Subject: Main terminal box for our meter rows

We build rows of meter stacks for the outside walls of apartment buildings. We now need the box where the supply enters the row. It holds no breaker, fuse or meter: cables land in it, and power goes on to stacks at its left, its right or both. The stacks will copy whatever side joint you set, and a side without a neighbour has to be closed. We expect 3,000 a year, at a middling price.

The supply is 208Y/120 V, three-phase, four-wire, 800 A; rate the box for 240 V. In a fault, the fuses ahead let through up to 65 kA peak, and the box must hold together. Each phase and the neutral take up to four cables, 3/0 AWG to 500 kcmil, from above or below, with at least 400 mm of bending room. One ground cable is 6 AWG to 300 kcmil. Conduits from below run from 1/2 to 4 in trade size, four of them large. The cables can hang 600 N on their terminals. Live parts need 19 mm of air to other poles and 13 mm to earthed metal. Some sites bond the neutral to the box and others forbid it, so the electrician must be able to change this from the front.

The box lives in the rain (Type 3R). It hangs on our wall channel, whose upstanding edge lies between 3 and 8 mm from the wall, with 25 mm free depth behind it, and is then screwed to the wall from the front. Two people lift it, so 50 kg at most. With both sides closed it may be 620 mm wide and stand 375 mm from the wall; with its wall fixings it may be 1,650 mm high.

One electrician joins the boxes from the front with a 450 mm wrench, pulling no more than 200 N. He has no torque wrench, yet the inspector must see that every power joint between boxes was tightened. The utility must be able to seal the cover.

---

**Four bars and sixteen cables in one box**

Two things shape the inside: 800 A has to cross from side to side, and sixteen thick cables have to land with room to bend. The fault sets the strength. Two bars 78 mm apart that each carry 65 kA push on each other with 2 × 10⁻⁷ × 65,000² / 0.078 = 10.8 kN per metre.

I could set the four cross bars one behind another. With 12 mm bars and 19 mm gaps that takes only 105 mm of depth, but the joint nuts of the rear bars would then hide behind the front ones, and the electrician works from the front. So I stack the bars up the back wall, phases A, B and C with the neutral lowest, at a pitch of 78 mm. Bars 57 mm wide leave 21 mm between them.

Each bar is two leaves of tinned aluminium 1050-H14, 57 x 6 mm, together 684 mm². At 800 A that is 1.17 A/mm². The bars rest on two moulded supports 387.5 mm apart. Taken as a simple beam, a bar sees 10.8 × 387.5² / 8 = 203 N m in the fault, or about 40 MPa at a section through its bolt holes. That is well under the metal's yield, which is at least 85 MPa.

The cables land below the bars. Four barrels side by side would make each lug about 120 mm wide. Four such lugs with their air gaps need 563 mm inside, and with sheet and end caps the box comes to about 663 mm, over the 620 mm allowed. I put the barrels in two tiers instead, two in front of two, and the lug shrinks to 60 mm. The barrels run right through, so one lug takes cables from above or below. Their 22.2 mm bore takes a 500 kcmil cable, 20.7 mm across. The tiers are stepped, so every set screw faces the front. The lug is one 6061-T6 extrusion, sawn, drilled and tapped.

A connector of 57 x 12 mm links each lug to its bar. Phase connectors must pass in front of the lower bars, so they step forward 34 mm at 45 degrees. The closest point is the next bar's upper edge, 19.5 mm from the sloping part. The neutral passes nothing and stays straight.

**A joint that shows when it is tight**

Splice plates between boxes would mean loose pieces and two joints a pole. I let the bar join itself. At the right, seen from behind, both leaves project as a slotted tongue 12 mm thick. At the left, they part by 6.35 mm each into a 12.7 mm jaw. The neighbour's bevelled tongue slides in round a 1/2-13 bolt, and one nut closes the joint.

That nut has two hexagons with a thin neck between them, 14 mm outside and 13 mm inside. At 68 N m the shear stress in the neck is 68,000 / 138 mm³ = 490 MPa, about where steel hardened to 24 HRC shears. The outer hexagon comes off, and a red disc falls with it. The inner hexagon stays for service. On a 450 mm wrench this takes 151 N. The bolt then pulls about 68 / (0.2 × 0.0127) = 27 kN. A 35 mm flat washer spreads this to 33 MPa under the nut, while the bolt's 27 mm head bears at about 62 MPa behind. A conical washer keeps the pressure up as the metal creeps.

The body's front lips are cut back by 12 mm before the bars, since their uncut edge would stand right in front of the nuts.

**Rain, wall and neighbours**

The enclosure is galvanised DX51D, 1.5 mm throughout, powder-coated. At 3,000 a year I use a turret punch and press brake for body, hood and cover, with one bend radius of 1.5 mm. The floor's knockouts are slit by laser. Only the side caps get drawing dies, because they must be seamless.

The hood laps the walls, and its front skirt covers the cover's top edge by 27 mm. The floor has 6 mm gaps at its corners for drainage. Each side opening carries a 7 mm sponge gasket, squeezed to 4.5 mm by its cap or by the neighbour's gasket; steel spacers set that gap. Boxes in a row therefore stand at a pitch of 475 mm, with 1 mm between hoods. The right cap is 54 mm deep to cover the tongues. The left one needs only 16.5 mm.

The weight hangs on a stepped rail 354 mm long. Box and cables make about 1,010 N. Even at the far end of the 8.5 mm step, that bends the 1.5 mm strip to 65 MPa. Four brackets swing out above and below for the wall screws, and fold in behind the box for transport.

The moulded supports are PBT-GF30. Bolts, clinch nuts, weld studs, washers, rivets and set screws are bought, with standard inch threads.

**Order of assembly**

Clinch nuts and studs go into the body, then floor and hood are welded on and the shell is coated, with threads and earth points masked. Rail, brackets, seal bracket and supports follow. A finished bar is 516 mm long, more than the box's inside width, so it is built on the bench and goes in through the left opening. Then come the connectors with their lugs, the ground lug, the bonding strap, gaskets, caps and cover.

**Against the brief**

- Size: met. It is 563 mm wide over the caps' rivet tips, 329 mm from the wall to the seal bracket's edge and 1,460 mm high with the brackets out; 620, 375 and 1,650 mm are allowed.
- Mass: met at about 42 kg, with 50 kg allowed. Some 2.6 m² of sheet makes 30 kg, the aluminium 8.5 kg and the rest 3.5 kg. I had aimed at 38 kg, so it is 4 kg over my own figure.
- Current: the temperature rise at 800 A is to be tested.
- Fault: missed while the supports are hot, and otherwise to be tested. I estimate up to about 113 MPa in the moulded supports, against roughly 130 MPa when cold. This margin is thin, and the installer must lash the cables within 150 mm of the lugs. At 100 °C PBT-GF30 keeps only about half its strength, some 65 MPa, which thicker walls alone can't make up in towers of 40 x 30 mm. The supports need a plastic that is stronger when hot, such as flame-retardant PPA-GF50, and thicker walls, both to be worked out at the bars' running temperature; they cost material and moulding time.
- Cables and ground: met, with sixteen 22.2 mm ports and one of 17.5 mm. Bending room is 516 mm below the lugs and about 760 mm above, where 400 mm is asked.
- Conduits: met from below for the four large places, 2-1/2 to 4 in, and for 1/2, 3/4, 1, 1-1/4, 1-1/2 and 2 in. Two equal small knockouts would leave 1 and 1-1/4 in to reducing washers, so the right one is a 1-1/4 in knockout with a 1 in centre. The hood is plain, so a top entry has to be cut on site and fitted with a raintight hub.
- Air gaps: missed between poles at worst. The 19.5 mm drawn can lose 0.8 mm to play in the holes of both bars and the connector, which leaves about 18.7 of the 19 mm needed. The lugs are drawn 20 mm apart, but play in their own holes and the connectors' can leave about 17.7 mm. The holes must be tighter, or the connectors and lugs further apart. To steel it is just over 13 mm, too near the 13 mm limit to call until the tolerances are summed. The 240 V rating waits for both. The tongues end 15.5 mm from the deep cap's steel, which also has a 1 mm insulating liner. A cap 45 mm deep would leave only 6.5 mm there. The 54 mm cap has some gap to spare, since the bars can shift by about 0.8 mm in their screw holes, at the cost of a deeper draw.
- Hanging load: the rail takes it at 65 MPa, as such sheet yields at about 140 MPa or more; the moulded supports under the cables' lasting pull are to be tested.
- Channel and wall screws: met. The lip is 1.5 mm thick, for a gap of at least 3 mm, and reaches about 21 mm down behind the channel's edge, where 25 mm is free; the wall screws sit clear above and below the box.
- Joints: 151 N on the wrench by calculation, under the 200 N limit, with the shear torque to be tested on each batch of nuts. The missing hexagon and disc show the inspector that a joint is done. Missed for the cables' set screws, which have no such sign and still need a torque wrench. The electrician has none, so they must have heads that shear off at the right torque, 42 N m and for the ground 31 N m; moving a cable then costs a new screw. Still to be worked out are the neck, a way to unscrew what stays behind, and a head slim enough to follow the screw, which on a 3/0 cable sinks about 5 mm below the top of its barrel.
- Side joint and closed sides: met, with a cap for each side.
- Neutral bond: met. Two nuts and a screw, all facing forward, free the copper strap without opening a joint that carries load current.
- Rain: to be tested to Type 3R.
- Seal: met. A bracket through the cover's face takes padlocks or a wire seal.
- Price: not costed.

Two smaller weak spots remain. The supports' screws hold in tapped collars of only 2.2 turns, so they are limited to 3 N m; clinch nuts pressed in from behind must replace the collars. The cover has no stop as it swings off the seal bracket; beyond about 3 degrees it touches the hood's skirt, so a stop has to be added.

The stronger supports, the shear-off set screws, the wider air gaps, the supports' clinch nuts and the cover's stop aren't in the model that follows. Next:

1. Draw and test the supports and set screws.
2. Test the deep cap.
3. Correct the air gaps, and add the clinch nuts and the cover's stop.

All of these hold up release, as do the open tests above.

design.py (build123d, millimetres) builds the pieces and their assembly, and ends with product, the parts list, where each made piece names the folder of its shop programs. Its other words: bodies: what moves as one, the first standing still; joins: how the copies of a body hold; joints: a tree, each at 0 in the pose drawn; after: joints that move first; holds_by: the pair that keeps a setting, or hand, or load; order: each copy with the way it comes from, and how far; show: about six seconds of the product at work; stands: false if it is held, hung or bolted down; mounted: what a wall, door or bench holds; set: formed after fitting; carries: the load of its use; yearly: how many are made in a year; spec: the ratings, loads, sizes and flows of such a product; turn: leaves its place by turning. Part 1 of 2:

FILE: design.py
"""Main terminal box of a modular meter centre: 800 A, three-phase, four-wire, Type 3R.

It holds no fuse or breaker; it must withstand 65 kA peak, which current-limiting fuses ahead of it let through. Its supports are still too weak for that when hot.
The bonding strap is drawn fitted, as at a service entrance; behind a service disconnect it is taken out from the front.
The back wall lies on y = 0 and the cover is at +y. Left and right are as seen from the back.
"""
from math import copysign, radians, sqrt, tan

from build123d import *

HEIGHT, WIDTH, DEPTH = 1371, 474, 292
SHEET, BEND_R = 1.5, 1.5  # 16 gauge for the whole enclosure, and its inside bend radius

# Standard threads: major diameter, pitch
UNC_14, UNC_38, UNC_12 = (6.35, 1.27), (9.525, 1.588), (12.7, 1.954)  # 1/4-20, 3/8-16, 1/2-13
UNF_58, UNF_34 = (15.875, 1.411), (19.05, 1.588)  # 5/8-18, 3/4-16
PLASTIC_516 = (7.94, -2.82)  # 5/16-9, which forms its own thread in plastics
CLEAR_14, CLEAR_516, CLEAR_38, CLEAR_12 = 7.1, 8.7, 10.3, 13.5  # clearance holes for these bolts
RIVET_D, RIVET_HOLE = 4.8, 5  # 3/16 in blind rivet
SHORT, GANG_L, EARTH_L, POST_SCREW = 12.7, 22.2, 19.05, 38.1  # lengths of the screws and studs
JOINT_L, BOLT_L, LUG_BOLT_L = 44.45, 38.1, 31.75  # joint, bar and lug bolts

# Body, hood, floor and cover
BODY_W, BODY_D, SKIRT = 466, 286, 18
SIDE = BODY_W / 2
BODY_H = HEIGHT - 2 * SHEET - BEND_R
FRONT_SKIRT = 32  # it holds the cover's top edge
LIP, LIP_CUT = 22, (12, 276)  # front lips, cut back for the wrench in front of the bus
LEDGE, LEDGE_Y = 20, (25, 255)  # ledges that the hood is welded on
CORNER_GAP = 0.3  # slit and bend relief at the hood's corners, outside the walls
COLLAR_H = 1.3  # tapped collars of 2.2 turns; their screws are tightened to 3 N m, a third of what strips them
CLINCH_HOLE, CLINCH_SHANK, CLINCH_D, CLINCH_H = 8.75, 1.4, 11.1, 4.3  # 1/4-20 clinch nut
DIMPLE_D, DIMPLE_H, SPARE_D, SPARE_HOLE = 5, 1.2, 5.5, (54, 494)  # the open hole faces the wall, below all live parts
DIMPLES = [(-35, 1047), (105, 1047), (41, 639), (117.5, 639), (54, 624), (105, 624),
           (105, 494), (41, 428), (117.5, 428)]
FLOOR_Z, FLOOR_FLANGE, SILL, DRAIN = 38, 32, 20, 6  # raised floor with drain gaps at its corners
FLOOR_W, FLOOR_D = BODY_W - 2 * SHEET, BODY_D - 2 * SHEET
# Concentric NEMA knockouts for conduit, by trade size: four alike for four parallel sets of cables
CONDUIT = {"1/2": 22.2, "3/4": 28.2, "1": 34.9, "1-1/4": 44, "1-1/2": 50.4, "2": 62.7, "2-1/2": 75.4, "3": 91.3, "3-1/2": 104.7, "4": 117.9}
KNOCKOUTS = {("4", "3-1/2", "3", "2-1/2"): [(-150, 46), (-70, -68), (70, -68), (150, 46)],
             ("2", "1-1/2"): [(0, 50)], ("1-1/4", "1"): [(185, -85)], ("3/4", "1/2"): [(-185, -85)]}
SLIT, TIES, SLUG_TIE, RING_TIE = 0.15, 3, 1.2, 2.5  # each is slit right through and hangs on ties, the slug on the weakest
PRY_D = 2  # a hole in the middle of each slit, for a pick to lift the ring by
COVER_W, COVER_Y, COVER_Z, COVER_TOP = BODY_W + 1 + 2 * SHEET, BODY_D + SHEET, 20, 1366
COVER_FLANGE, COVER_FOOT, COVER_SLOT = 16, (416, 24), (48, 4)  # side flanges, bottom flange, slot for the seal bracket
COVER_SCREWS = [(s * (SIDE - 13), z) for z in (80, 640, 1200) for s in (-1, 1)]
HANDLE_W, HANDLE_Z, HANDLE_FOOT, HANDLE_OUT, HANDLE_LIP = 120, 900, 20, 25, 20  # finger pull on the cover
SEAL_W, SEAL_OUT, SEAL_IN, SEAL_R = 43, 31, 30, 6  # seal bracket, before and behind the cover's face
SEAL_Z = FLOOR_Z - SHEET  # its top, on which the cover rests
SEAL_HOLES = [(9.5, 20, 11), (-11.5, 8, 8)]  # for padlocks: x, y, diameter
SEAL_SLOT_AT, SEAL_SLOT = (8, 8), (10, 2.5)  # for a wire seal
SEAL_RIVETS = [(-11, -15), (11, -15)]

# Hanger rail and swing brackets
STAND_OFF = 10  # from the back to the building's wall
RAIL_L, RAIL_Z, RAIL_TOP, RAIL_STEP, RAIL_FOOT, RAIL_ANGLE = 354, 890, 10, -16.5, -38, 90
RAIL_SCREWS = (-158, -57, 57, 158)
BRACKET_W, BRACKET_T, BRACKET_X, BRACKET_R = 38, 2, 184.5, 2
TOP_Z, TOP_L, TOP_CORNER = 1331, 84, 5
ARC_Y, ARC_R = 8, 23  # centre and radius of the curved step, which rises at 45 degrees
KEY_BIG, KEY_SMALL, KEY_PITCH = 13, 6.4, 10  # 1/2 in and 1/4 in keyhole, for a No. 12 wall screw
PIP_D, PIP_H, PIP_CIRCLE, PIP_ANGLE = 3.5, 0.4, 12, 60
WAVE_D, WAVE_T, WAVE_GAP = (6.4, 12), 0.5, 0.6  # DIN 137 wave washer under the pivot screw
FOOT_Z, FOOT_L, FOOT_TAIL, FOOT_STEP = 20, 65, 16, 20
FORK_W, FORK_DEEP, FLARE_W, FLARE_DEEP = 10, 20, 23, 9  # slot for a 3/8 in wall screw

# Side windows, gaskets and caps
BUS_Y, BUS_Z = 80, 813
WINDOW, WINDOW_R = (350, 86), 5
BEAD, BEAD_R, BEAD_H, BEAD_Y = (480, 24), 6, 3, 75  # it keeps the wall from bowing away from the gasket
FLANGE, FLANGE_R = (436, 116), 3
GASKET_T, GASKET_OPENING, GASKET_HOLE = 7, (382, 90), 11.5  # self-adhesive, so it stays on its wall
GASKET_GAP, SPACER_D, SPACER_BORE = 4.5, 12, 8.4  # steel spacers, tight in the gasket's holes, set its squeeze
GASKET_SUNK = (GASKET_T - GASKET_GAP) / 2  # the gasket is drawn free, sunk into wall and cap
ROW_PITCH = BODY_W + 2 * GASKET_GAP  # in a row gasket meets gasket, and the hoods stay 1 apart
GANG = [(205, -42), (205, 42), (-205, 0)]  # ganging screws: up and across from the window's middle
PAN, END_SLOPE, SIDE_SLOPE = (390, 92), 23, 4
PAN_CORNER, PAN_EDGE, PAN_ROOT = 20, 8, 4
CAP_DEPTH = {1: 54, -1: 16.5}  # right and left; the right one's steel is 15.5 from the tongues
LINER, LINER_T, LINER_R = (330, 68), 1, 16  # self-adhesive insulating liner of a cap; round it the tongues are 22 from steel
PIN_D, PIN_HOLE, PIN_OUT, PIN_UP, PIN_Y = 3.2, 3.3, 7, 83, -16  # the liner's 1/8 in nylon rivet stands out of the cap
CAP_X = SIDE + GASKET_GAP

# Supports, screwed to the back
SUPPORT_X, SUPPORT_Z, LUG_SCREW_Z = (-178, 209.5), (981.5, 741), 654
POST_OFF, LUG_SUPPORT_Z = 2, 653  # the towers stand a little beside the screws
POST_X = [x - POST_OFF for x in SUPPORT_X]
BASE_W, BASE_T, BASE_END, WALL, DRAFT = 30, 4.5, 14, 3.5, 1
TOWER_L, TOWER_FREE, BOSS_D, BOSS_L, PILOT = 40, 8, 15, 27, (6.7, 7.2)
TOWER_R, RIB_T = 5, 2.5  # radius at a tower's root, and the four ribs that tie its boss to its walls

# Cross bus: two leaves a pole, 684 mm2 from jaw to tongue, in the order A, B, C, N from the top
BAR_W, BAR_T, BAR_PITCH, BAR_Y, BAR_R = 57, 6, 78, 55, 9
BAR_Z = [BUS_Z + (1.5 - i) * BAR_PITCH for i in range(4)]
JAW_END, TONGUE_END, JOINT_X = -240, 276, -212
JOGGLE_X, JOGGLE_ANGLE, JOGGLE = -139, 20, 6.35  # the leaves part to a jaw for the neighbour's tongue
FORK_SLOT, LEAD_IN, BEVEL, BEVEL_ANGLE, DRIVER_HOLE = 16, 3, 2.5, 20, 19
POST_SPACER = (CLEAR_516, 19, JOGGLE)  # under the tongue's end: bore, diameter, height
FLAT_WASHER = (14.3, 35, 2.8)  # 1/2 in USS washer, which spreads the clamp over the aluminium
WASHER_D, WASHER_BORE, WASHER_T, WASHER_H = 29, 13, 3, 3.95  # DIN 6796 conical washer, size 12
NUT_AF, NUT_H, NUT_INNER, NUT_CHAMFER = 19, 27, 13, 1.5  # for a 3/4 in socket
NECK_D, NECK_W, NUT_BORE = 14, 2, 13  # at 24 HRC the neck shears at about 70 N m
GROOVE_D, GROOVE_Z = 17, 17  # for the disc, in the outer hexagon and as wide as the neck
DISC_D, DISC_T, DISC_HOLE, DISC_MOUTH = 32, 1.5, 17.3, 15.5
BAR_BACK = BAR_Y + JOGGLE
BAR_MIDDLE, BAR_FACE = BAR_BACK + BAR_T, BAR_BACK + 2 * BAR_T
JAW_FACE = BAR_FACE + JOGGLE
NUT_Y = JAW_FACE + FLAT_WASHER[2] + WASHER_H

# Connectors, lugs and bonding
LINK_W, LINK_T, LINK_R, LINK_PITCH = 57, 12, 18, 80  # 684 mm2
LINK_X = [169 - i * LINK_PITCH for i in range(4)]
LINK_RISE, LINK_ANGLE, LINK_KNEE, LINK_END = (34, 34, 34, 0), 45, 19.5, 568  # offsets over the other bars
PAIR, BOLT_UP, LUG_Z = (-15, 15), 12, 621.5  # two bolts or barrels side by side
LUG_W, TANG_L, TANG_T, TIER_L, LUG_R = 60, 26, 7, 27, 2
PORT_D, PORT_Z, PORT_ROOF, SET_L = 22.2, (87, 33), 31, 25.4  # ports for 3/0 AWG to 500 kcmil
PORT_Y = (TANG_L / 2 + TIER_L / 2, TANG_L / 2 + 1.5 * TIER_L)
GROUND_L, GROUND_W, GROUND_H, GROUND_TANG, GROUND_T = 40, 24, 39, 52, 6
GROUND_D, GROUND_PORT, GROUND_HOLES = 17.5, 13, (25, 50)  # port for 6 AWG to 300 kcmil
GROUND_X, GROUND_Z = -185, (480, 1140)  # the ground lug's places for cables from below and from above
EARTH_FLANGE, EARTH_HOLE = (11.1, 0.8), 12  # 3/8-16 weld studs on bare steel, which leave no mark outside
STRAP_X, STRAP_Z = -118, 621.5
STRAP_W, STRAP_T, STRAP_R, STRAP_END = 32, 4, 4, 15  # 128 mm2 of copper, an eighth of four 500 kcmil cables
STRAP_STUD, STRAP_KNEE, STRAP_BOLT = 25, -13.5, STRAP_Z - BAR_Z[3] - BOLT_UP  # down from the ground screw
STRAP_RISE = BAR_FACE - SHEET

# Places (x, z) on the back wall
TOP_PIVOTS = [(s * BRACKET_X, TOP_Z) for s in (-1, 1)]
FOOT_PIVOTS = [(s * BRACKET_X, FOOT_Z) for s in (-1, 1)]
RAIL_HOLES = [(x, RAIL_Z) for x in RAIL_SCREWS]
SUPPORT_HOLES = [(x, z) for z in (*SUPPORT_Z, LUG_SCREW_Z) for x in SUPPORT_X]
GROUND_SCREW = (STRAP_X, STRAP_Z)
EARTH_STUDS = [(STRAP_X, STRAP_Z - STRAP_STUD)] + [(GROUND_X + x, z) for z in GROUND_Z for x in GROUND_HOLES]

ON_BASE = (Align.CENTER, Align.CENTER, Align.MIN)
HANGING = (Align.CENTER, Align.CENTER, Align.MAX)


def backward(x, y, z):
    """A place whose z axis points to the building's wall, and whose y axis points up."""
    return Location((x, y, z), (90, 0, 0))


def forward(x, y, z):
    """A place whose z axis points to the cover, and whose y axis points down."""
    return Location((x, y, z), (-90, 0, 0))


def sideways(side, x):
    """The middle of a side window: its z axis points out of the box, its x axis up."""
    return Plane((side * x, BUS_Y, BUS_Z), x_dir=(0, 0, 1), z_dir=(side, 0, 0)).location


def strip(plane, middle, thickness, radius=BEND_R):
    """Section of a bent strip, from the corners of its middle line and its inside radius."""
    with BuildSketch(plane) as section:
        with BuildLine():
            FilletPolyline(*middle, radius=radius + thickness / 2)
        trace(line_width=thickness)
    return section.sketch


def stepped(start, knee, end, rise, angle, thickness):
    """Corners of the middle line of a strip that steps up at its knee."""
    low, run = thickness / 2, copysign(rise / tan(radians(angle)), end - start)
    return [(start, low), (knee, low), (knee + run, low + rise), (end, low + rise)]


def channel(plane, width, leg, thickness):
    """Section of a U by its outside sizes: the web lies under the x axis, the legs hang down."""
    x, y = (width - thickness) / 2, -thickness / 2
    return strip(plane, [(-x, -leg), (-x, y), (x, y), (x, -leg)], thickness)


# The body's tapped collars and clinch nuts, 1/4-20: each by its root on the sheet, with z along it
COLLARS = [backward(x, 0, z) for x, z in SUPPORT_HOLES + [GROUND_SCREW]]
CLINCH_NUTS = [forward(x, SHEET, z) for x, z in RAIL_HOLES + TOP_PIVOTS] + [backward(x, BODY_D - SHEET, z) for x, z in COVER_SCREWS]


def make_body():
    x, back, front = SIDE - SHEET / 2, SHEET / 2, BODY_D - SHEET / 2
    half = [(x, back), (x, front), (SIDE - LIP, front)]
    ledge_z = HEIGHT - 1.5 * SHEET
    with BuildPart() as body:
        extrude(strip(Plane.XY, [(-u, v) for u, v in half[::-1]] + half, SHEET), BODY_H, dir=(0, 0, 1))
        with Locations((0, BODY_D, BUS_Z)):
            Box(2 * (SIDE - LIP + LIP_CUT[0]), 2 * SHEET, LIP_CUT[1], mode=Mode.SUBTRACT)
        for s in (-1, 1):
            ledge = [(s * x, BODY_H - SHEET), (s * x, ledge_z), (s * (SIDE - LEDGE), ledge_z)]
            extrude(strip(Plane.XZ.offset(-LEDGE_Y[0]), ledge, SHEET), LEDGE_Y[1] - LEDGE_Y[0], dir=(0, 1, 0))
            with BuildSketch(sideways(s, SIDE)):
                RectangleRounded(*WINDOW, WINDOW_R)
            extrude(amount=-SHEET, mode=Mode.SUBTRACT)
            for u, mode in ((SIDE - SHEET, Mode.ADD), (SIDE, Mode.SUBTRACT)):
                with BuildSketch(Plane((s * u, BUS_Y + BEAD_Y, BUS_Z), (0, 0, 1), (-s, 0, 0))):
                    RectangleRounded(*[size + 2 * BEAD_H for size in BEAD], BEAD_R + BEAD_H)
                extrude(amount=BEAD_H, taper=45, mode=mode)
        for s, d in ((-1, CLEAR_14), (1, CLEAR_516)):  # studs at the left, holes for a neighbour's studs at the right
            with Locations(*[sideways(s, SIDE) * Pos(at) for at in GANG]):
                Hole(d / 2, SHEET)
        with Locations(*CLINCH_NUTS):
            Hole(CLINCH_HOLE / 2, SHEET)
        with Locations(*COLLARS):
            Cylinder((UNC_14[0] + SHEET) / 2, COLLAR_H, align=ON_BASE)
            Cylinder(UNC_14[0] / 2, 2 * SHEET, mode=Mode.SUBTRACT)
        with Locations(*[backward(u, 0, z) for u, z in DIMPLES]):
            Cone(DIMPLE_D / 2 + DIMPLE_H, DIMPLE_D / 2, DIMPLE_H, align=ON_BASE)
            with Locations((0, 0, -SHEET)):
                Cone(DIMPLE_D / 2 + DIMPLE_H, DIMPLE_D / 2, DIMPLE_H, align=ON_BASE, mode=Mode.SUBTRACT)
        with Locations(*[backward(u, 0, z) for u, z in FOOT_PIVOTS]):
            Hole(RIVET_HOLE / 2, SHEET)
        with Locations(backward(SPARE_HOLE[0], 0, SPARE_HOLE[1])):
            Hole(SPARE_D / 2, SHEET)
    return body.part


def make_hood():
    """Origin: middle of the top. The side skirts lap the corners."""
    edge = SHEET + BEND_R
    with BuildPart() as hood:
        extrude(channel(Plane.XZ, WIDTH, SKIRT, SHEET), DEPTH / 2 - edge, both=True)
        extrude(channel(Plane.YZ, DEPTH, SKIRT, SHEET), WIDTH / 2 - edge, both=True)
        with Locations((0, 0, -edge)):
            with GridLocations(WIDTH - SHEET, 0, 2, 1):
                Box(SHEET, DEPTH, SKIRT - edge, align=HANGING)
            for s, skirt in ((-1, SKIRT), (1, FRONT_SKIRT)):
                with Locations((0, s * (DEPTH - SHEET) / 2)):
                    Box(WIDTH - 2 * (SHEET + CORNER_GAP), SHEET, skirt - edge, align=HANGING)
    return hood.part


def knockout_rings(sizes):
    """Radius, width of the ties and angle of the first tie of each slit, from the outermost."""
    return [(CONDUIT[size] / 2, SLUG_TIE if size == sizes[-1] else RING_TIE, n * 180 / TIES) for n, size in enumerate(sizes)]


def knockout_slits(sizes):
    with BuildSketch() as slits:
        for radius, tie, angle in knockout_rings(sizes):
            Circle(radius)
            Circle(radius - SLIT, mode=Mode.SUBTRACT)
            with PolarLocations(radius, TIES, angle):
                Rectangle(SHEET, tie, mode=Mode.SUBTRACT)
            with PolarLocations(radius - PRY_D / 2 - SLIT / 2, TIES, angle + 180 / TIES):
                Circle(PRY_D / 2)
    return slits.sketch


def make_floor():
    """Origin: middle of the top. Three flanges point down; the front one stands up as a sill."""
    y, z = (FLOOR_D - SHEET) / 2, -SHEET / 2
    with BuildPart() as floor:
        extrude(channel(Plane.XZ, FLOOR_W, FLOOR_FLANGE, SHEET), FLOOR_D / 2 - DRAIN, both=True)
        extrude(strip(Plane.YZ, [(-y, -FLOOR_FLANGE), (-y, z), (y, z), (y, SILL)], SHEET), FLOOR_W / 2 - DRAIN, both=True)
        with BuildSketch():
            for sizes, places in KNOCKOUTS.items():
                with Locations(*places):
                    add(knockout_slits(sizes))
        extrude(amount=-SHEET, mode=Mode.SUBTRACT)
        with Locations(*[(x, COVER_Y + y - BODY_D / 2) for x, y in SEAL_RIVETS]):
            Hole(RIVET_HOLE / 2, SHEET)
        with Locations(*[backward(x, -FLOOR_D / 2, z - FLOOR_Z) for x, z in FOOT_PIVOTS]):
            Hole(RIVET_HOLE / 2, SHEET)
    return floor.part


def make_cover():
    """Origin: middle of the face, at the box's foot. Its top goes under the hood, and its slot rests on the seal bracket."""
    foot, edge = COVER_Z + SHEET / 2, SHEET + BEND_R
    flange = [(-SHEET / 2, COVER_Z + 2 * edge), (-SHEET / 2, foot), (-COVER_FOOT[1], foot)]
    with BuildPart() as cover:
        extrude(channel(Plane.XY.offset(COVER_TOP), COVER_W, COVER_FLANGE, SHEET), COVER_TOP - COVER_Z - edge, dir=(0, 0, -1))
        extrude(strip(Plane.YZ, flange, SHEET), COVER_FOOT[0] / 2, both=True)
        with Locations(*[forward(x, 0, z) for x, z in COVER_SCREWS]):
            Hole(CLEAR_516 / 2, SHEET)
        with BuildSketch(Plane.XZ), Locations((0, SEAL_Z - COVER_SLOT[1] / 2)):
            SlotOverall(*COVER_SLOT)
        extrude(amount=SHEET, mode=Mode.SUBTRACT)
    return cover.part


HANDLE_LINE = stepped(-HANDLE_FOOT, 0, HANDLE_LIP, HANDLE_OUT, 90, SHEET)


def make_handle():
    """Origin: its step, on the cover's face. Fingers go up behind the lip."""
    with BuildPart() as handle:
        extrude(strip(Plane.YZ, HANDLE_LINE, SHEET), HANDLE_W / 2, both=True)
    return handle.part


def make_seal_bracket():
    """Origin: where it leaves the cover's face. A seal or lock keeps the cover from being drawn off it."""
    with BuildPart() as bracket:
        with BuildSketch():
            with Locations((0, (SEAL_OUT - SEAL_IN) / 2)):
                RectangleRounded(SEAL_W, SEAL_OUT + SEAL_IN, SEAL_R)
            for x, y, d in SEAL_HOLES:
                with Locations((x, y)):
                    Circle(d / 2, mode=Mode.SUBTRACT)
            with Locations(SEAL_SLOT_AT):
                SlotOverall(*SEAL_SLOT, mode=Mode.SUBTRACT)
            with Locations(*SEAL_RIVETS):
                Circle(RIVET_HOLE / 2, mode=Mode.SUBTRACT)
        extrude(amount=SHEET)
    return bracket.part


RAIL_LINE = stepped(RAIL_TOP, RAIL_STEP, RAIL_FOOT, STAND_OFF - SHEET, RAIL_ANGLE, SHEET)


def make_hanger_rail():
    """The lip hooks over the row's wall channel."""
    with BuildPart() as rail:
        extrude(strip(Plane.YZ, RAIL_LINE, SHEET), RAIL_L / 2, both=True)
        with Locations(*[(x, 0, SHEET) for x in RAIL_SCREWS]):
            Hole(CLEAR_14 / 2, SHEET)
    return rail.part


def top_bracket_form(inset):
    """All that lies under the top bracket's face, or `inset` below that face."""
    rise, root = STAND_OFF - BRACKET_T, ARC_R + inset * tan(radians(22.5))
    low, reach = BRACKET_T - inset, TOP_L + 2 * BRACKET_W
    with BuildPart() as form:
        with BuildSketch(Plane.XZ) as section:
            Polygon((0, -STAND_OFF), (reach, -STAND_OFF), (reach, low + rise), (root + rise, low + rise), (root, low), (0, low), align=None)
            fillet(section.vertices().sort_by_distance((root, low))[0], BRACKET_R + inset)
            fillet(section.vertices().sort_by_distance((root + rise, low + rise))[0], BRACKET_R + BRACKET_T - inset)
        revolve(axis=Axis.Z)
    return Pos(0, ARC_Y) * form.part


def make_top_bracket():
    """Origin: the pivot, on the box's back. The step is pressed along an arc."""
    with BuildPart() as bracket:
        with BuildSketch() as outline:
            Rectangle(BRACKET_W, TOP_L, align=(Align.CENTER, Align.MAX))
            fillet(outline.vertices().group_by(Axis.Y)[0], TOP_CORNER)
            Circle(BRACKET_W / 2)
            Circle(CLEAR_14 / 2, mode=Mode.SUBTRACT)
            with Locations((0, 2 * KEY_PITCH - TOP_L)):
                Circle(KEY_BIG / 2, mode=Mode.SUBTRACT)
            with Locations((0, 1.5 * KEY_PITCH - TOP_L)):
                SlotCenterToCenter(KEY_PITCH, KEY_SMALL, rotation=90, mode=Mode.SUBTRACT)
        extrude(amount=STAND_OFF)
        add(top_bracket_form(0), mode=Mode.INTERSECT)
        add(top_bracket_form(BRACKET_T), mode=Mode.SUBTRACT)
        with Locations((0, 0, BRACKET_T)), PolarLocations(PIP_CIRCLE, 4, PIP_ANGLE):  # coined dimples
            Cone(PIP_D / 2 - PIP_H, PIP_D / 2, PIP_H, align=HANGING, mode=Mode.SUBTRACT)
    return bracket.part

FOOT_LINE = stepped(-FOOT_TAIL, FOOT_STEP, FOOT_L, STAND_OFF - BRACKET_T, 90, BRACKET_T)


def fork_outline():
    """The bottom bracket's flared slot, about the middle of its tip."""
    with BuildSketch() as fork:
        SlotCenterToCenter(2 * FORK_DEEP, FORK_W, rotation=90)
        Polygon((-FLARE_W / 2, 0), (-FORK_W / 2, -FLARE_DEEP), (FORK_W / 2, -FLARE_DEEP), (FLARE_W / 2, 0), align=None)
    return fork.sketch


def make_bottom_bracket():
    """Origin: the pivot, on the box's back."""
    with BuildPart() as bracket:
        extrude(strip(Plane.YZ, FOOT_LINE, BRACKET_T, BRACKET_R), BRACKET_W / 2, both=True)
        with BuildSketch():
            Circle(RIVET_HOLE / 2)
            with Locations((0, FOOT_L)):
                add(fork_outline())
        extrude(amount=STAND_OFF, mode=Mode.SUBTRACT)
    return bracket.part

def make_gasket():
    with BuildPart() as gasket:
        with BuildSketch():
            RectangleRounded(*FLANGE, FLANGE_R)
            RectangleRounded(*GASKET_OPENING, WINDOW_R, mode=Mode.SUBTRACT)
            with Locations(*GANG):
                Circle(GASKET_HOLE / 2, mode=Mode.SUBTRACT)
        extrude(amount=GASKET_T)
    return gasket.part


def cap_form(depth, inset):
    """All that lies under a cap's outer face, or `inset` below that face."""
    foot = SHEET - inset
    with BuildPart() as form:
        for plane, size, slope, mode in ((Plane.XZ, PAN[0], END_SLOPE, Mode.ADD), (Plane.YZ, PAN[1], SIDE_SLOPE, Mode.INTERSECT)):
            with BuildSketch(plane), Locations((0, foot)):
                Trapezoid(size - 2 * inset * tan(radians(45 - slope / 2)), depth, 90 - slope, align=(Align.CENTER, Align.MIN))
            extrude(amount=PAN[0], both=True, mode=mode)
        fillet(form.edges().group_by(Axis.Z)[1], PAN_CORNER - inset)
        fillet(form.edges().group_by(Axis.Z)[-1], PAN_EDGE - inset)
        with Locations((0, 0, foot)):
            Box(FLANGE[0] + 80, FLANGE[1] + 80, 20, align=HANGING)
        fillet(form.faces().filter_by(Plane.XY).sort_by(Axis.Z)[1].inner_wires()[0].edges(), PAN_ROOT + inset)
    return form.part


def make_cap(side):
    """Origin: middle of the flange's seat."""
    depth = CAP_DEPTH[side]
    with BuildPart() as cap:
        with BuildSketch():
            RectangleRounded(*FLANGE, FLANGE_R)
            with Locations(*GANG):
                Circle(CLEAR_14 / 2, mode=Mode.SUBTRACT)
            with Locations((side * PIN_UP, PIN_Y)):
                Circle(PIN_HOLE / 2, mode=Mode.SUBTRACT)
        extrude(amount=depth + SHEET)
        add(cap_form(depth, 0), mode=Mode.INTERSECT)
        add(cap_form(depth, SHEET), mode=Mode.SUBTRACT)
    return cap.part


def make_deep_cap():
    return make_cap(1)


def make_shallow_cap():
    return make_cap(-1)


def make_cap_liner():
    with BuildPart() as liner:
        with BuildSketch():
            RectangleRounded(*LINER, LINER_R)
            with Locations((PIN_UP, PIN_Y)):
                Circle(PIN_HOLE / 2, mode=Mode.SUBTRACT)
        extrude(amount=LINER_T / 2, both=True)
    return liner.part


def make_support(posts, screws):
    """A beam along x, screwed down at each (x, y), with a hollow tower at each (x, height).

    It is a trough where a screw needs room. Elsewhere a deck ties the towers' heads against the forces of a fault.
    """
    heights, upright, slope = [height for _, height in posts], 90 - DRAFT, tan(radians(DRAFT))
    rim, standing = min(heights) - TOWER_FREE, (Align.CENTER, Align.MIN)
    faces = sorted(x + s * TOWER_L / 2 for x, _ in posts for s in (-1, 1))
    ends = faces + [x + s * BASE_END for x, _ in screws for s in (-1, 1)]
    start, end = min(ends), max(ends)
    stops = [start + WALL, *faces, end - WALL]
    towers = [(x, TOWER_L, height) for x, height in posts]
    decks = [((x0 + x1) / 2, x0 - x1, min(h0, h1) - TOWER_FREE) for (x0, h0), (x1, h1) in zip(posts, posts[1:])
             if not any(x1 < x < x0 for x, _ in screws)]
    with BuildPart() as support:
        with BuildSketch(Plane.XZ) as side:
            for x, length, height in [((start + end) / 2, end - start, rim)] + towers + decks:
                with Locations((x, 0)):
                    Trapezoid(length, height, upright, align=standing)
            levels = [height - TOWER_FREE for height in heights]
            fillet([v for v in side.vertices() if any(abs(v.Y - z) < 0.01 for z in levels) and start + WALL < v.X < end - WALL], TOWER_R)
        extrude(amount=BASE_W, both=True)
        with BuildSketch(Plane.YZ):
            Trapezoid(BASE_W, max(heights), upright, align=standing)
        extrude(amount=WIDTH, both=True, mode=Mode.INTERSECT)
        for x0, x1 in zip(stops[::2], stops[1::2]):  # troughs
            if any(x0 < x < x1 for x, _ in screws):
                with BuildSketch(Plane(((x0 + x1) / 2, 0, BASE_T + rim), (1, 0, 0), (0, 0, -1))):
                    RectangleRounded(x1 - x0 + rim * slope, BASE_W - 2 * WALL - rim * slope, WALL / 2)
                extrude(amount=rim, taper=DRAFT / 2, mode=Mode.SUBTRACT)
        for x, length, height in towers + decks:  # hollow from behind
            with BuildSketch(), Locations((x, 0)):
                RectangleRounded(length - 2 * WALL, BASE_W - 2 * WALL, WALL)
            extrude(amount=height - WALL, taper=DRAFT, mode=Mode.SUBTRACT)
        for x, height in posts:
            with Locations((x, 0, height)):
                Cone(BOSS_D / 2 - BOSS_L * slope, BOSS_D / 2, BOSS_L, align=HANGING)
                Cone(PILOT[0] / 2, PILOT[1] / 2, BOSS_L, align=HANGING, mode=Mode.SUBTRACT)
        for z in {BASE_T, *[height - WALL for *_, height in towers + decks]}:
            fillet(support.edges().filter_by_position(Axis.Z, z - 0.01, z + 0.01), WALL / 4)
        with BuildSketch(*[Plane(Pos(x, 0, height - WALL)) for x, height in posts]):  # ribs
            Rectangle(TOWER_L - 1.5 * WALL, RIB_T)
            Rectangle(RIB_T, BASE_W - 1.5 * WALL)
            Circle(BOSS_D / 3, mode=Mode.SUBTRACT)
        extrude(amount=WALL - BOSS_L, taper=DRAFT / 2)
        fillet(support.edges(Select.NEW), RIB_T / 4)
        with Locations(*screws):
            Cone(CLEAR_14 / 2, CLEAR_14 / 2 + BASE_T * slope, BASE_T, align=ON_BASE, mode=Mode.SUBTRACT)
    return support.part


BUS_POSTS = [(z - BUS_Z, BAR_Y - SHEET) for z in BAR_Z]
BUS_SCREWS = [(z - BUS_Z, POST_OFF) for z in SUPPORT_Z]
LUG_POSTS = [(x, BAR_FACE + rise - SHEET) for x, rise in zip(LINK_X, LINK_RISE)]
LUG_SCREWS = [(x, LUG_SUPPORT_Z - LUG_SCREW_Z) for x in SUPPORT_X]
BAR_HOLES = [x + dx for x in LINK_X for dx in PAIR] + [STRAP_X]  # every leaf suits every pole


def make_bus_support():
    return make_support(BUS_POSTS, BUS_SCREWS)


def make_lug_support():
    return make_support(LUG_POSTS, LUG_SCREWS)


TONGUE_X = JOINT_X + ROW_PITCH  # the neighbour's joint bolt
LEAF_LINE = stepped(TONGUE_END, JOGGLE_X, JAW_END, JOGGLE, JOGGLE_ANGLE, BAR_T)


def tongue_slot():
    """The slot for the neighbour's bolt with its lead-in, about the middle of the tongue's end."""
    with BuildSketch() as slot:
        SlotCenterToCenter(2 * (TONGUE_END - TONGUE_X), FORK_SLOT)
        RegularPolygon(FORK_SLOT / 2 + LEAD_IN, 4)
        split(bisect_by=Plane.YZ, keep=Keep.BOTTOM)
    return slot.sketch


def leaf_holes(front):
    """x, y and diameter. The bolts' ribbed necks are pressed into the rear leaf; the left post screw holds only that leaf."""
    return [(JOINT_X, 0, CLEAR_12), (POST_X[0], 0, DRIVER_HOLE if front else CLEAR_516), (POST_X[1], 0, CLEAR_516),
            *[(x, -BOLT_UP if front else BOLT_UP, CLEAR_38) for x in BAR_HOLES]]


def make_leaf(front):
    """Half of a bar: a joggled jaw at the left end, a slotted and bevelled tongue at the right. The halves meet on z = 0."""
    with BuildPart() as leaf:
        extrude(strip(Plane.XZ, LEAF_LINE, BAR_T, BAR_R), BAR_W / 2, both=True)
        with BuildSketch(Plane.XZ), Locations((TONGUE_END, BAR_T)):
            Polygon((0, 0), (-BEVEL / tan(radians(BEVEL_ANGLE)), 0), (0, -BEVEL), align=None)
        extrude(amount=BAR_W / 2, both=True, mode=Mode.SUBTRACT)
        with BuildSketch():
            for x, y, d in leaf_holes(front):
                with Locations((x, y)):
                    Circle(d / 2)
            with Locations((TONGUE_END, 0)):
                add(tongue_slot())
        extrude(amount=BAR_T + JOGGLE, mode=Mode.SUBTRACT)
    return leaf.part


def make_rear_leaf():
    return make_leaf(front=False)


def make_front_leaf():
    return make_leaf(front=True)


def connector_holes(pole):
    """x, y, height of the face and diameter."""
    top, face = BAR_Z[pole], LINK_T + LINK_RISE[pole]
    return [*[(x, -BOLT_UP, LINK_T, CLEAR_38) for x in PAIR], (0, top - LUG_SUPPORT_Z, face, CLEAR_516),
            *[(x, top - LUG_Z, face, CLEAR_38) for x in PAIR]]


def make_connector(pole):
    """Origin: on the middle line of its cross bar; it runs down along y."""
    rise, end = LINK_RISE[pole], BAR_Z[pole] - LINK_END
    with BuildPart() as link:
        if rise:
            middle = stepped(-BAR_W / 2, LINK_KNEE, end, rise, LINK_ANGLE, LINK_T)
            extrude(strip(Plane.YZ, middle, LINK_T, LINK_R), LINK_W / 2, both=True)
        else:
            with Locations((0, -BAR_W / 2)):
                Box(LINK_W, end + BAR_W / 2, LINK_T, align=(Align.CENTER, Align.MIN, Align.MIN))
        for *at, d in connector_holes(pole):
            with Locations(tuple(at)):
                Hole(d / 2, LINK_T)
    return link.part


def make_connector_a():
    return make_connector(0)


def make_connector_b():
    return make_connector(1)


def make_connector_c():
    return make_connector(2)


def make_neutral_connector():
    return make_connector(3)


def lug_section():
    """A tang and two tiers, as extruded."""
    y0, y1, y2 = [TANG_L / 2 + n * TIER_L for n in range(3)]
    high, low = [z + PORT_ROOF for z in PORT_Z]
    with BuildSketch() as section:
        Polygon((-y0, 0), (y2, 0), (y2, low), (y1, low), (y1, high), (y0, high), (y0, TANG_T), (-y0, TANG_T), align=None)
        fillet(section.vertices(), LUG_R)
    return section.sketch


def make_lug():
    """Origin: between its bolts. The barrels run right through, for cables from above or below."""
    with BuildPart() as lug:
        with BuildSketch(Plane.YZ):
            add(lug_section())
        extrude(amount=LUG_W / 2, both=True)
        with Locations(*[(x, 0, TANG_T) for x in PAIR]):
            Hole(CLEAR_38 / 2, TANG_T)
        with Locations(*[backward(x, 0, z) for x in PAIR for z in PORT_Z]):
            Hole(PORT_D / 2)
        with Locations(*[(x, y, z) for x in PAIR for y, z in zip(PORT_Y, PORT_Z)]):
            Cylinder(UNF_34[0] / 2, PORT_ROOF, align=ON_BASE, mode=Mode.SUBTRACT)
    return lug.part


def ground_lug_section():
    x0, x1 = GROUND_W / 2, GROUND_W / 2 + GROUND_TANG
    with BuildSketch() as section:
        Polygon((-x0, 0), (x1, 0), (x1, GROUND_T), (x0, GROUND_T), (x0, GROUND_H), (-x0, GROUND_H), align=None)
        fillet(section.vertices(), LUG_R / 2)
    return section.sketch


def make_ground_lug():
    """Origin: under the set screw. Two studs hold it against that screw's torque."""
    with BuildPart() as lug:
        with BuildSketch(Plane.XZ):
            add(ground_lug_section())
        extrude(amount=GROUND_L / 2, both=True)
        with Locations(*[(x, 0, GROUND_T) for x in GROUND_HOLES]):
            Hole(EARTH_HOLE / 2, GROUND_T)
        with Locations(backward(0, 0, GROUND_PORT)):
            Hole(GROUND_D / 2)
        with Locations((0, 0, GROUND_H)):
            Hole(UNF_58[0] / 2, GROUND_H - GROUND_PORT)
    return lug.part


STRAP_LINE = stepped(STRAP_STUD + STRAP_END, STRAP_KNEE, STRAP_BOLT - STRAP_END, STRAP_RISE, 90, STRAP_T)
STRAP_HOLES = [(STRAP_STUD, STRAP_T, EARTH_HOLE), (0, STRAP_T, CLEAR_14), (STRAP_BOLT, STRAP_RISE + STRAP_T, CLEAR_38)]


def make_bonding_strap():
    """Origin: under the ground screw. It runs from the back wall to the neutral bar's face, and all its fixings face the front."""
    with BuildPart() as strap:
        extrude(strip(Plane.YZ, STRAP_LINE, STRAP_T, STRAP_R), STRAP_W / 2, both=True)
        for y, face, d in STRAP_HOLES:
            with Locations((0, y, face)):
                Hole(d / 2, STRAP_T)
    return strap.part


def make_break_off_nut():
    """The inner hexagon is tapped 1/2-13; the outer one shears off at the neck."""
    corner, flat, bevel = NUT_AF / 2 + NUT_CHAMFER, NUT_AF / 2, NUT_CHAMFER * tan(radians(30))
    with BuildPart() as nut:
        with BuildSketch(Plane.XZ):
            Polygon((UNC_12[0] / 2, 0), (flat, 0), (corner, bevel), (corner, NUT_H - bevel), (flat, NUT_H), (NUT_BORE / 2, NUT_H),
                    (NUT_BORE / 2, NUT_INNER - 1), (UNC_12[0] / 2, NUT_INNER - 1), align=None)
            with Locations((NECK_D / 2, NUT_INNER), (GROOVE_D / 2, GROOVE_Z)):
                Rectangle(corner, NECK_W, align=(Align.MIN, Align.MIN), mode=Mode.SUBTRACT)
        revolve(axis=Axis.Z)
        with BuildSketch():
            RegularPolygon(flat, 6, major_radius=False)
        extrude(amount=NUT_H, mode=Mode.INTERSECT)
    return nut.part


def make_warning_disc():
    """It snaps into the outer hexagon's groove, keeps the socket off the inner one, and falls with the sheared head."""
    with BuildPart() as disc:
        with BuildSketch():
            Circle(DISC_D / 2)
            Circle(DISC_HOLE / 2, mode=Mode.SUBTRACT)
            Rectangle(DISC_D, DISC_MOUTH, align=(Align.MIN, Align.CENTER), mode=Mode.SUBTRACT)
        extrude(amount=DISC_T)
    return disc.part


# Standard parts
KNURL = 0.06  # ribs and clinching rings bite about 0.4 into their holes; they are drawn as a plain tight fit
HEAD_14 = (UNC_14[0], 9.5, 4.8, 12.7, 1.2)  # diameter, across flats, height, washer diameter and thickness
HEAD_516, HEAD_38 = (PLASTIC_516[0], 12.7, 5.8, 16.5, 1.4), (UNC_38[0], 14.3, 9, 20, 1.8)
NUT_14, NUT_38 = (UNC_14[0], 11.1, 6.7, 12.7, 1.1), (UNC_38[0], 14.3, 10, 20, 1.7)  # with captive washers
RIBBED_14 = (UNC_14[0], 13, 2.5, 3, CLEAR_14)  # diameter, head, its height, length of the ribbed neck, the hole for it
RIBBED_38, RIBBED_12 = (UNC_38[0], 21, 5, 4.8, CLEAR_38), (UNC_12[0], 27, 6.5, 5.5, CLEAR_12)


def make_hex_head(d, flats, height, washer, washer_t, length=0):
    """A hex washer head screw of that length, or without one a nut with a captive washer."""
    with BuildPart() as part:
        with BuildSketch():
            RegularPolygon(flats / 2, 6, major_radius=False)
        extrude(amount=height)
        Cylinder(washer / 2, washer_t, align=ON_BASE)
        if length:
            Cylinder(d / 2, length, align=HANGING)
            chamfer(part.edges().sort_by(Axis.Z)[0], d / 10)
        else:
            Hole(d / 2)
    return part.part


def make_ribbed_bolt(length, d, head, height, neck, hole):
    dome = (head**2 / 4 + height**2) / (2 * height)
    with BuildPart() as bolt:
        with Locations((0, 0, height - dome)):
            Sphere(dome)
        split(bisect_by=Plane.XY)
        Cylinder(d / 2, length, align=HANGING)
        chamfer(bolt.edges().sort_by(Axis.Z)[0], d / 10)
        Cylinder((hole + KNURL) / 2, neck, align=HANGING)
    return bolt.part


def make_conical_washer():
    inner, land, outer, rise = WASHER_BORE / 2, NUT_AF / 2, WASHER_D / 2, WASHER_H - WASHER_T
    with BuildPart() as washer:
        with BuildSketch(Plane.XZ):
            Polygon((outer, 0), (outer, WASHER_T), (land, WASHER_H), (inner, WASHER_H), (inner, rise), (land, rise), (outer - 1, 0), align=None)
        revolve(axis=Axis.Z)
    return washer.part


def make_ring(bore, outside, height):
    with BuildPart() as ring:
        Cylinder(outside / 2, height, align=ON_BASE)
        Hole(bore / 2)
    return ring.part


def make_weld_stud():
    with BuildPart() as stud:
        Cylinder(UNC_38[0] / 2, EARTH_L, align=ON_BASE)
        Cylinder(EARTH_FLANGE[0] / 2, EARTH_FLANGE[1], align=ON_BASE)
    return stud.part


def make_clinch_nut():
    with BuildPart() as nut:
        Cylinder(CLINCH_D / 2, CLINCH_H, align=ON_BASE)
        Cylinder((CLINCH_HOLE + KNURL) / 2, CLINCH_SHANK, align=HANGING)
        Hole(UNC_14[0] / 2)
    return nut.part


def make_set_screw(d):
    """Origin: the tip."""
    with BuildPart() as screw:
        Cylinder(d / 2, SET_L, align=ON_BASE)
        chamfer(screw.edges().sort_by(Axis.Z)[0], d / 5)
        with BuildSketch(Plane.XY.offset(SET_L)):
            RegularPolygon(d / 4, 6, major_radius=False)
        extrude(amount=-SET_L / 2, mode=Mode.SUBTRACT)
    return screw.part


def make_blind_rivet(d, grip, tail):
    """As set, with the mandrel broken off inside."""
    with BuildPart() as rivet:
        Cone(d, 0.6 * d, 0.3 * d, align=ON_BASE)
        Cylinder(d / 2, grip, align=HANGING)
        with Locations((0, 0, -grip)):
            Cone(0.45 * d, 0.72 * d, tail, align=HANGING)
        Cylinder(0.3 * d, grip, mode=Mode.SUBTRACT)
    return rivet.part


def make_push_rivet():
    shank, grip = (PIN_HOLE + KNURL) / 2, LINER_T + SHEET + PIN_OUT / 2
    with BuildPart() as rivet:
        Cone(PIN_D, 0.6 * PIN_D, 0.3 * PIN_D, align=ON_BASE)
        Cylinder(shank, grip, align=HANGING)
        with Locations((0, 0, -grip)):
            Cone(shank / 2, shank, PIN_OUT / 2, align=HANGING)
    return rivet.part


# Places of the parts of the four poles
LINK_FACE = [BAR_FACE + rise + LINK_T for rise in LINK_RISE]
LUGS = [forward(x, y, LUG_Z) for x, y in zip(LINK_X, LINK_FACE)]
GROUND_LUG = forward(GROUND_X, SHEET, GROUND_Z[0])
SET_SCREWS = [lug * Pos(x, y, z + PORT_D / 2) for lug in LUGS for y, z in zip(PORT_Y, PORT_Z) for x in PAIR]
GROUND_SET_SCREW = GROUND_LUG * Pos(0, 0, GROUND_PORT + GROUND_D / 2)
LUG_BOLTS = [lug * Pos(x, 0, TANG_T) for lug in LUGS for x in PAIR]
BAR_BOLTS = [(x + dx, z + BOLT_UP) for x, z in zip(LINK_X, BAR_Z) for dx in PAIR] + [(STRAP_X, BAR_Z[3] + BOLT_UP)]
BAR_GRIPS, EARTH_GRIPS = [LINK_T] * 8 + [STRAP_T], [STRAP_T] + [GROUND_T] * 2 + [EARTH_FLANGE[1]] * 2
LINERS = {s: sideways(s, CAP_X + CAP_DEPTH[s] - LINER_T) for s in (-1, 1)}
FLIP = Rot(180, 0, 0)

if __name__ == "__main__":
    top_bracket, bottom_bracket, gasket, liner = make_top_bracket(), make_bottom_bracket(), make_gasket(), make_cap_liner()
    bus_support, rear_leaf, front_leaf, lug = make_bus_support(), make_rear_leaf(), make_front_leaf(), make_lug()
    joint_nut, disc, washer = make_break_off_nut(), make_warning_disc(), make_conical_washer()
    short_screw, post_screw, lug_bolt = make_hex_head(*HEAD_14, SHORT), make_hex_head(*HEAD_516, POST_SCREW), make_hex_head(*HEAD_38, LUG_BOLT_L)
    gang_nut, bar_nut, set_screw = make_hex_head(*NUT_14), make_hex_head(*NUT_38), make_set_screw(UNF_34[0])
    gang_bolt, bar_bolt = make_ribbed_bolt(GANG_L, *RIBBED_14), make_ribbed_bolt(BOLT_L, *RIBBED_38)
    joint_bolt, earth_stud = make_ribbed_bolt(JOINT_L, *RIBBED_12), make_weld_stud()
    spacer, post_spacer, flat_washer = make_ring(SPACER_BORE, SPACER_D, GASKET_GAP), make_ring(*POST_SPACER), make_ring(*FLAT_WASHER)
    pivot_rivet, seal_rivet = [make_blind_rivet(RIVET_D, grip + 2 * SHEET, RIVET_D) for grip in (BRACKET_T, 0)]
    liner_rivet, clinch_nut, wave_washer = make_push_rivet(), make_clinch_nut(), make_ring(*WAVE_D, WAVE_T)
    assembly = Compound(children=[
        Location() * make_body(),  # Body-1
        *[place * clinch_nut for place in CLINCH_NUTS],  # Clinch nut

        *[forward(x, SHEET, z) * earth_stud for x, z in EARTH_STUDS],  # Earth stud
        Pos(0, DEPTH / 2 - SHEET, HEIGHT) * make_hood(),  # Hood-1
        Pos(0, BODY_D / 2, FLOOR_Z) * make_floor(),  # Floor-1
        Pos(0, COVER_Y, 0) * make_cover(),  # Cover-1

        forward(0, COVER_Y, HANDLE_Z) * make_handle(),  # Handle-1
        *[forward(x, COVER_Y, z) * short_screw for x, z in COVER_SCREWS],  # Cover screw
        Pos(0, COVER_Y, SEAL_Z - SHEET) * make_seal_bracket(),  # Seal bracket-1
        *[Pos(x, COVER_Y + y, SEAL_Z - SHEET) * FLIP * seal_rivet for x, y in SEAL_RIVETS],  # Seal rivet
        backward(0, 0, RAIL_Z) * make_hanger_rail(),  # Hanger rail-1
        *[backward(x, -SHEET, z) * short_screw for x, z in RAIL_HOLES],  # Rail screw
        *[backward(x, 0, z) * top_bracket for x, z in TOP_PIVOTS],  # Top bracket
        *[backward(x, -BRACKET_T, z) * wave_washer for x, z in TOP_PIVOTS],  # Wave washer
        *[backward(x, -BRACKET_T - WAVE_GAP, z) * short_screw for x, z in TOP_PIVOTS],  # Pivot screw
        *[backward(x, 0, z) * bottom_bracket for x, z in FOOT_PIVOTS],  # Bottom bracket
        *[backward(x, -BRACKET_T, z) * pivot_rivet for x, z in FOOT_PIVOTS],  # Pivot rivet
        *[sideways(s, SIDE - GASKET_SUNK) * gasket for s in (-1, 1)],  # Gasket
        *[sideways(s, SIDE) * Pos(at) * spacer for s in (-1, 1) for at in GANG],  # Gasket spacer
        sideways(-1, CAP_X) * make_shallow_cap(),  # Shallow cap-1
        sideways(1, CAP_X) * make_deep_cap(),  # Deep cap-1
        *[place * Pos(0, 0, LINER_T / 2) * Rot(0, 90 - 90 * s, 0) * liner for s, place in LINERS.items()],  # Cap liner
        *[place * Pos(s * PIN_UP, PIN_Y) * FLIP * liner_rivet for s, place in LINERS.items()],  # Liner rivet
        *[sideways(-1, SIDE - SHEET) * Pos(at) * FLIP * gang_bolt for at in GANG],  # Ganging stud
        *[sideways(1, CAP_X + SHEET) * Pos(at) * gang_bolt for at in GANG],  # Cap screw
        *[sideways(-1, CAP_X + SHEET) * Pos(at) * gang_nut for at in GANG],  # Cap nut
        *[sideways(1, SIDE - SHEET) * Pos(at) * FLIP * gang_nut for at in GANG],  # Cap nut
        *[forward(x, SHEET, BUS_Z) * Rot(0, 0, -90) * bus_support for x in POST_X],  # Bus support
        forward(0, SHEET, LUG_SUPPORT_Z) * make_lug_support(),  # Lug support-1
        *[forward(x, SHEET + BASE_T, z) * short_screw for x, z in SUPPORT_HOLES],  # Support screw
        *[forward(POST_X[1], BAR_Y, z) * post_spacer for z in BAR_Z],  # Post spacer
        *[backward(0, BAR_MIDDLE, z) * rear_leaf for z in BAR_Z],  # Rear leaf
        *[forward(0, BAR_MIDDLE, z) * front_leaf for z in BAR_Z],  # Front leaf
        *[forward(x, y, z) * post_screw for z in BAR_Z for x, y in zip(POST_X, (BAR_Y + BAR_T, BAR_FACE))],  # Post screw
        *[forward(x, y, LUG_SUPPORT_Z) * post_screw for x, y in zip(LINK_X, LINK_FACE)],  # Post screw
        *[backward(JOINT_X, BAR_Y, z) * joint_bolt for z in BAR_Z],  # Joint bolt
        *[forward(JOINT_X, JAW_FACE, z) * flat_washer for z in BAR_Z],  # Flat washer
        *[forward(JOINT_X, NUT_Y - WASHER_H, z) * washer for z in BAR_Z],  # Conical washer
        *[forward(JOINT_X, NUT_Y, z) * joint_nut for z in BAR_Z],  # Break-off nut
        *[forward(JOINT_X, NUT_Y + GROOVE_Z, z) * disc for z in BAR_Z],  # Warning disc
        forward(LINK_X[0], BAR_FACE, BAR_Z[0]) * make_connector_a(),  # Connector A-1
        forward(LINK_X[1], BAR_FACE, BAR_Z[1]) * make_connector_b(),  # Connector B-1
        forward(LINK_X[2], BAR_FACE, BAR_Z[2]) * make_connector_c(),  # Connector C-1
        forward(LINK_X[3], BAR_FACE, BAR_Z[3]) * make_neutral_connector(),  # Neutral connector-1
        *[backward(x, BAR_BACK, z) * bar_bolt for x, z in BAR_BOLTS],  # Bar bolt
        *[forward(x, BAR_FACE + grip, z) * bar_nut for (x, z), grip in zip(BAR_BOLTS, BAR_GRIPS)],  # Bar nut
        *[place * lug for place in LUGS],  # Lug
        *[place * lug_bolt for place in LUG_BOLTS],  # Lug bolt
        *[place * Pos(0, 0, -TANG_T - LINK_T) * FLIP * bar_nut for place in LUG_BOLTS],  # Lug nut
        *[place * set_screw for place in SET_SCREWS],  # Set screw
        GROUND_LUG * make_ground_lug(),  # Ground lug-1
        GROUND_SET_SCREW * make_set_screw(UNF_58[0]),  # Ground set screw-1
        forward(STRAP_X, SHEET, STRAP_Z) * make_bonding_strap(),  # Bonding strap-1
        forward(STRAP_X, SHEET + STRAP_T, STRAP_Z) * short_screw,  # Ground screw-1
        *[forward(x, SHEET + grip, z) * bar_nut for (x, z), grip in zip(EARTH_STUDS, EARTH_GRIPS)],  # Earth nut
    ])


def made(name, material, finish, **more):
    return {name: {"folder": name.lower().replace(" ", "_").replace("-", "_"), "material": material, "finish": finish, **more}}


def thread(size, start, end, male=True, place=Location()):
    start, end = [list((place * Pos(0, 0, z)).position) for z in (start, end)]
    return {"male": male, "d": size[0], "pitch": size[1], "from": start, "to": end}


def bought(title, *threads, material="steel, grade 5", finish="zinc steel"):
    return {"bought": title, "material": material, "finish": finish, "threads": list(threads)}


def copies(name, *numbers):
    return [f"{name}-{n}" for n in numbers]


def put(names, way, travel):
    return {"put": names, "from": way, "travel": travel}


def screw_joint(name, place, size, inward, outward):
    """A right-hand thread along y, which runs so far in, and so far out until it is free."""
    return {"name": name, "type": "screw", "on": "box", "moves": name, "at": list(place.position), "axis": FRONT, "pitch": size[1],
            "range": [round(360 * travel / size[1]) for travel in (-inward, outward)], "comes_out": True}


def closing(port, screw):
    """Travel of a set screw from the roof of an empty barrel until it seats."""
    return port / 2 + sqrt(port**2 - screw**2) / 2 + screw / 5


GREY, TIN = "#808682 paint", "tin"
STEEL = "galvanised steel DX51D"
BUS_METAL = "aluminium 1050-H14"
POLYESTER = "PBT-GF30 V0"  # thermoplastic glass-filled polyester, which takes thread-forming screws; at 100 C it keeps only about half its strength
SPONGE = "foam"
# Serrated heads, ribbed necks and star washers bite through the paint, and so earth the cover and the caps
SERRATED_SCREW = bought("serrated hex washer head screw 1/4-20 x 1/2, zinc plated", thread(UNC_14, 0, -SHORT))
PATCH_SCREW = bought("hex washer head screw 1/4-20 x 1/2 with thread lock patch, zinc plated", thread(UNC_14, 0, -SHORT))
BUS_NUT = bought("nut 3/8-16 with captive conical washer, zinc plated", thread(UNC_38, 0, NUT_38[2], male=False))
GANG_BOLT = bought("pointed truss head bolt 1/4-20 x 7/8 with ribbed (knurled) neck, zinc plated", thread(UNC_14, -4, -GANG_L))
CONNECTORS = ["Connector A", "Connector B", "Connector C", "Neutral connector"]
BACK, FRONT, LEFT, RIGHT, UP, DOWN = [0, -1, 0], [0, 1, 0], [-1, 0, 0], [1, 0, 0], [0, 0, 1], [0, 0, -1]
POLES, SIX, EARTHS = (1, 2, 3, 4), range(1, 7), range(1, len(EARTH_STUDS) + 1)
BRACKETS = [(f"{end} bracket {n}", f"{end.title()} bracket-{n}", f"{brake}-{n}", at)
            for end, brake, places in (("top", "Wave washer", TOP_PIVOTS), ("bottom", "Pivot rivet", FOOT_PIVOTS))
            for n, at in enumerate(places, 1)]
CAPS = [(1, "Shallow cap-1"), (2, "Deep cap-1")]
UNSCREWED = {f"cover screw {n}": round(360 * SHORT / UNC_14[1]) for n in SIX}
COVER_SWING, COVER_DROP = 2, 40  # its foot swings off the seal bracket; then it is lowered out of the hood
COVER_EDGE = [0, BODY_D, COVER_TOP]


def bar_steps(n):
    """A cross bar is built on the bench, and goes in through the left window."""
    pair = (2 * n - 1, 2 * n)
    bolts = copies("Bar bolt", *pair, 9) if n == 4 else copies("Bar bolt", *pair)  # the neutral has one more, for the strap
    return [
        {"group": f"bar {n}", "steps": [
            {"put": [f"Rear leaf-{n}"]}, put([f"Joint bolt-{n}", *bolts], BACK, 60), put([f"Front leaf-{n}"], FRONT, 50),
            *[put([f"{name}-{n}"], FRONT, 30) for name in ("Flat washer", "Conical washer", "Break-off nut")],
            put([f"Warning disc-{n}"], LEFT, 40)]},
        put([f"Post spacer-{n}"], FRONT, DEPTH),
        {"put": [f"@bar {n}"], "path": [[0, 8, 0], [-560, 0, 0]]},
        put(copies("Post screw", *pair), FRONT, DEPTH)]


def pole_steps(n):
    """A connector takes its lug on the bench, and is bolted to its bar."""
    pair = (2 * n - 1, 2 * n)
    return [
        {"group": f"pole {n}", "steps": [
            {"put": [f"{CONNECTORS[n - 1]}-1"]}, put([f"Lug-{n}"], FRONT, 60), put(copies("Lug bolt", *pair), FRONT, 120),
            put(copies("Lug nut", *pair), BACK, 60), put(copies("Set screw", *range(4 * n - 3, 4 * n + 1)), FRONT, 70)]},
        put([f"@pole {n}"], FRONT, DEPTH),
        put([*copies("Bar nut", *pair), f"Post screw-{8 + n}"], FRONT, DEPTH)]


def cap_steps(n, cap, outward, inward, *screws):
    return [put([f"Gasket-{n}"], outward, 60), put(copies("Gasket spacer", *range(3 * n - 2, 3 * n + 1)), outward, 60),
            {"group": f"cap {n}", "steps": [{"put": [cap]}, put([f"Cap liner-{n}"], inward, 60), put([f"Liner rivet-{n}"], inward, 70), *screws]},
            put([f"@cap {n}"], outward, 60)]


product = {
    "name": "Main terminal box, 800 A",
    "yearly": 3000,
    "pieces": {
        **made("Body", STEEL, GREY, threads=[thread(UNC_14, -SHEET, COLLAR_H, False, place) for place in COLLARS]),
        **made("Hood", STEEL, GREY), **made("Floor", STEEL, GREY), **made("Cover", STEEL, GREY),
        **made("Handle", STEEL, GREY), **made("Deep cap", STEEL, GREY), **made("Shallow cap", STEEL, GREY),
        **made("Hanger rail", STEEL, "galvanised steel"), **made("Bottom bracket", STEEL, "galvanised steel"),
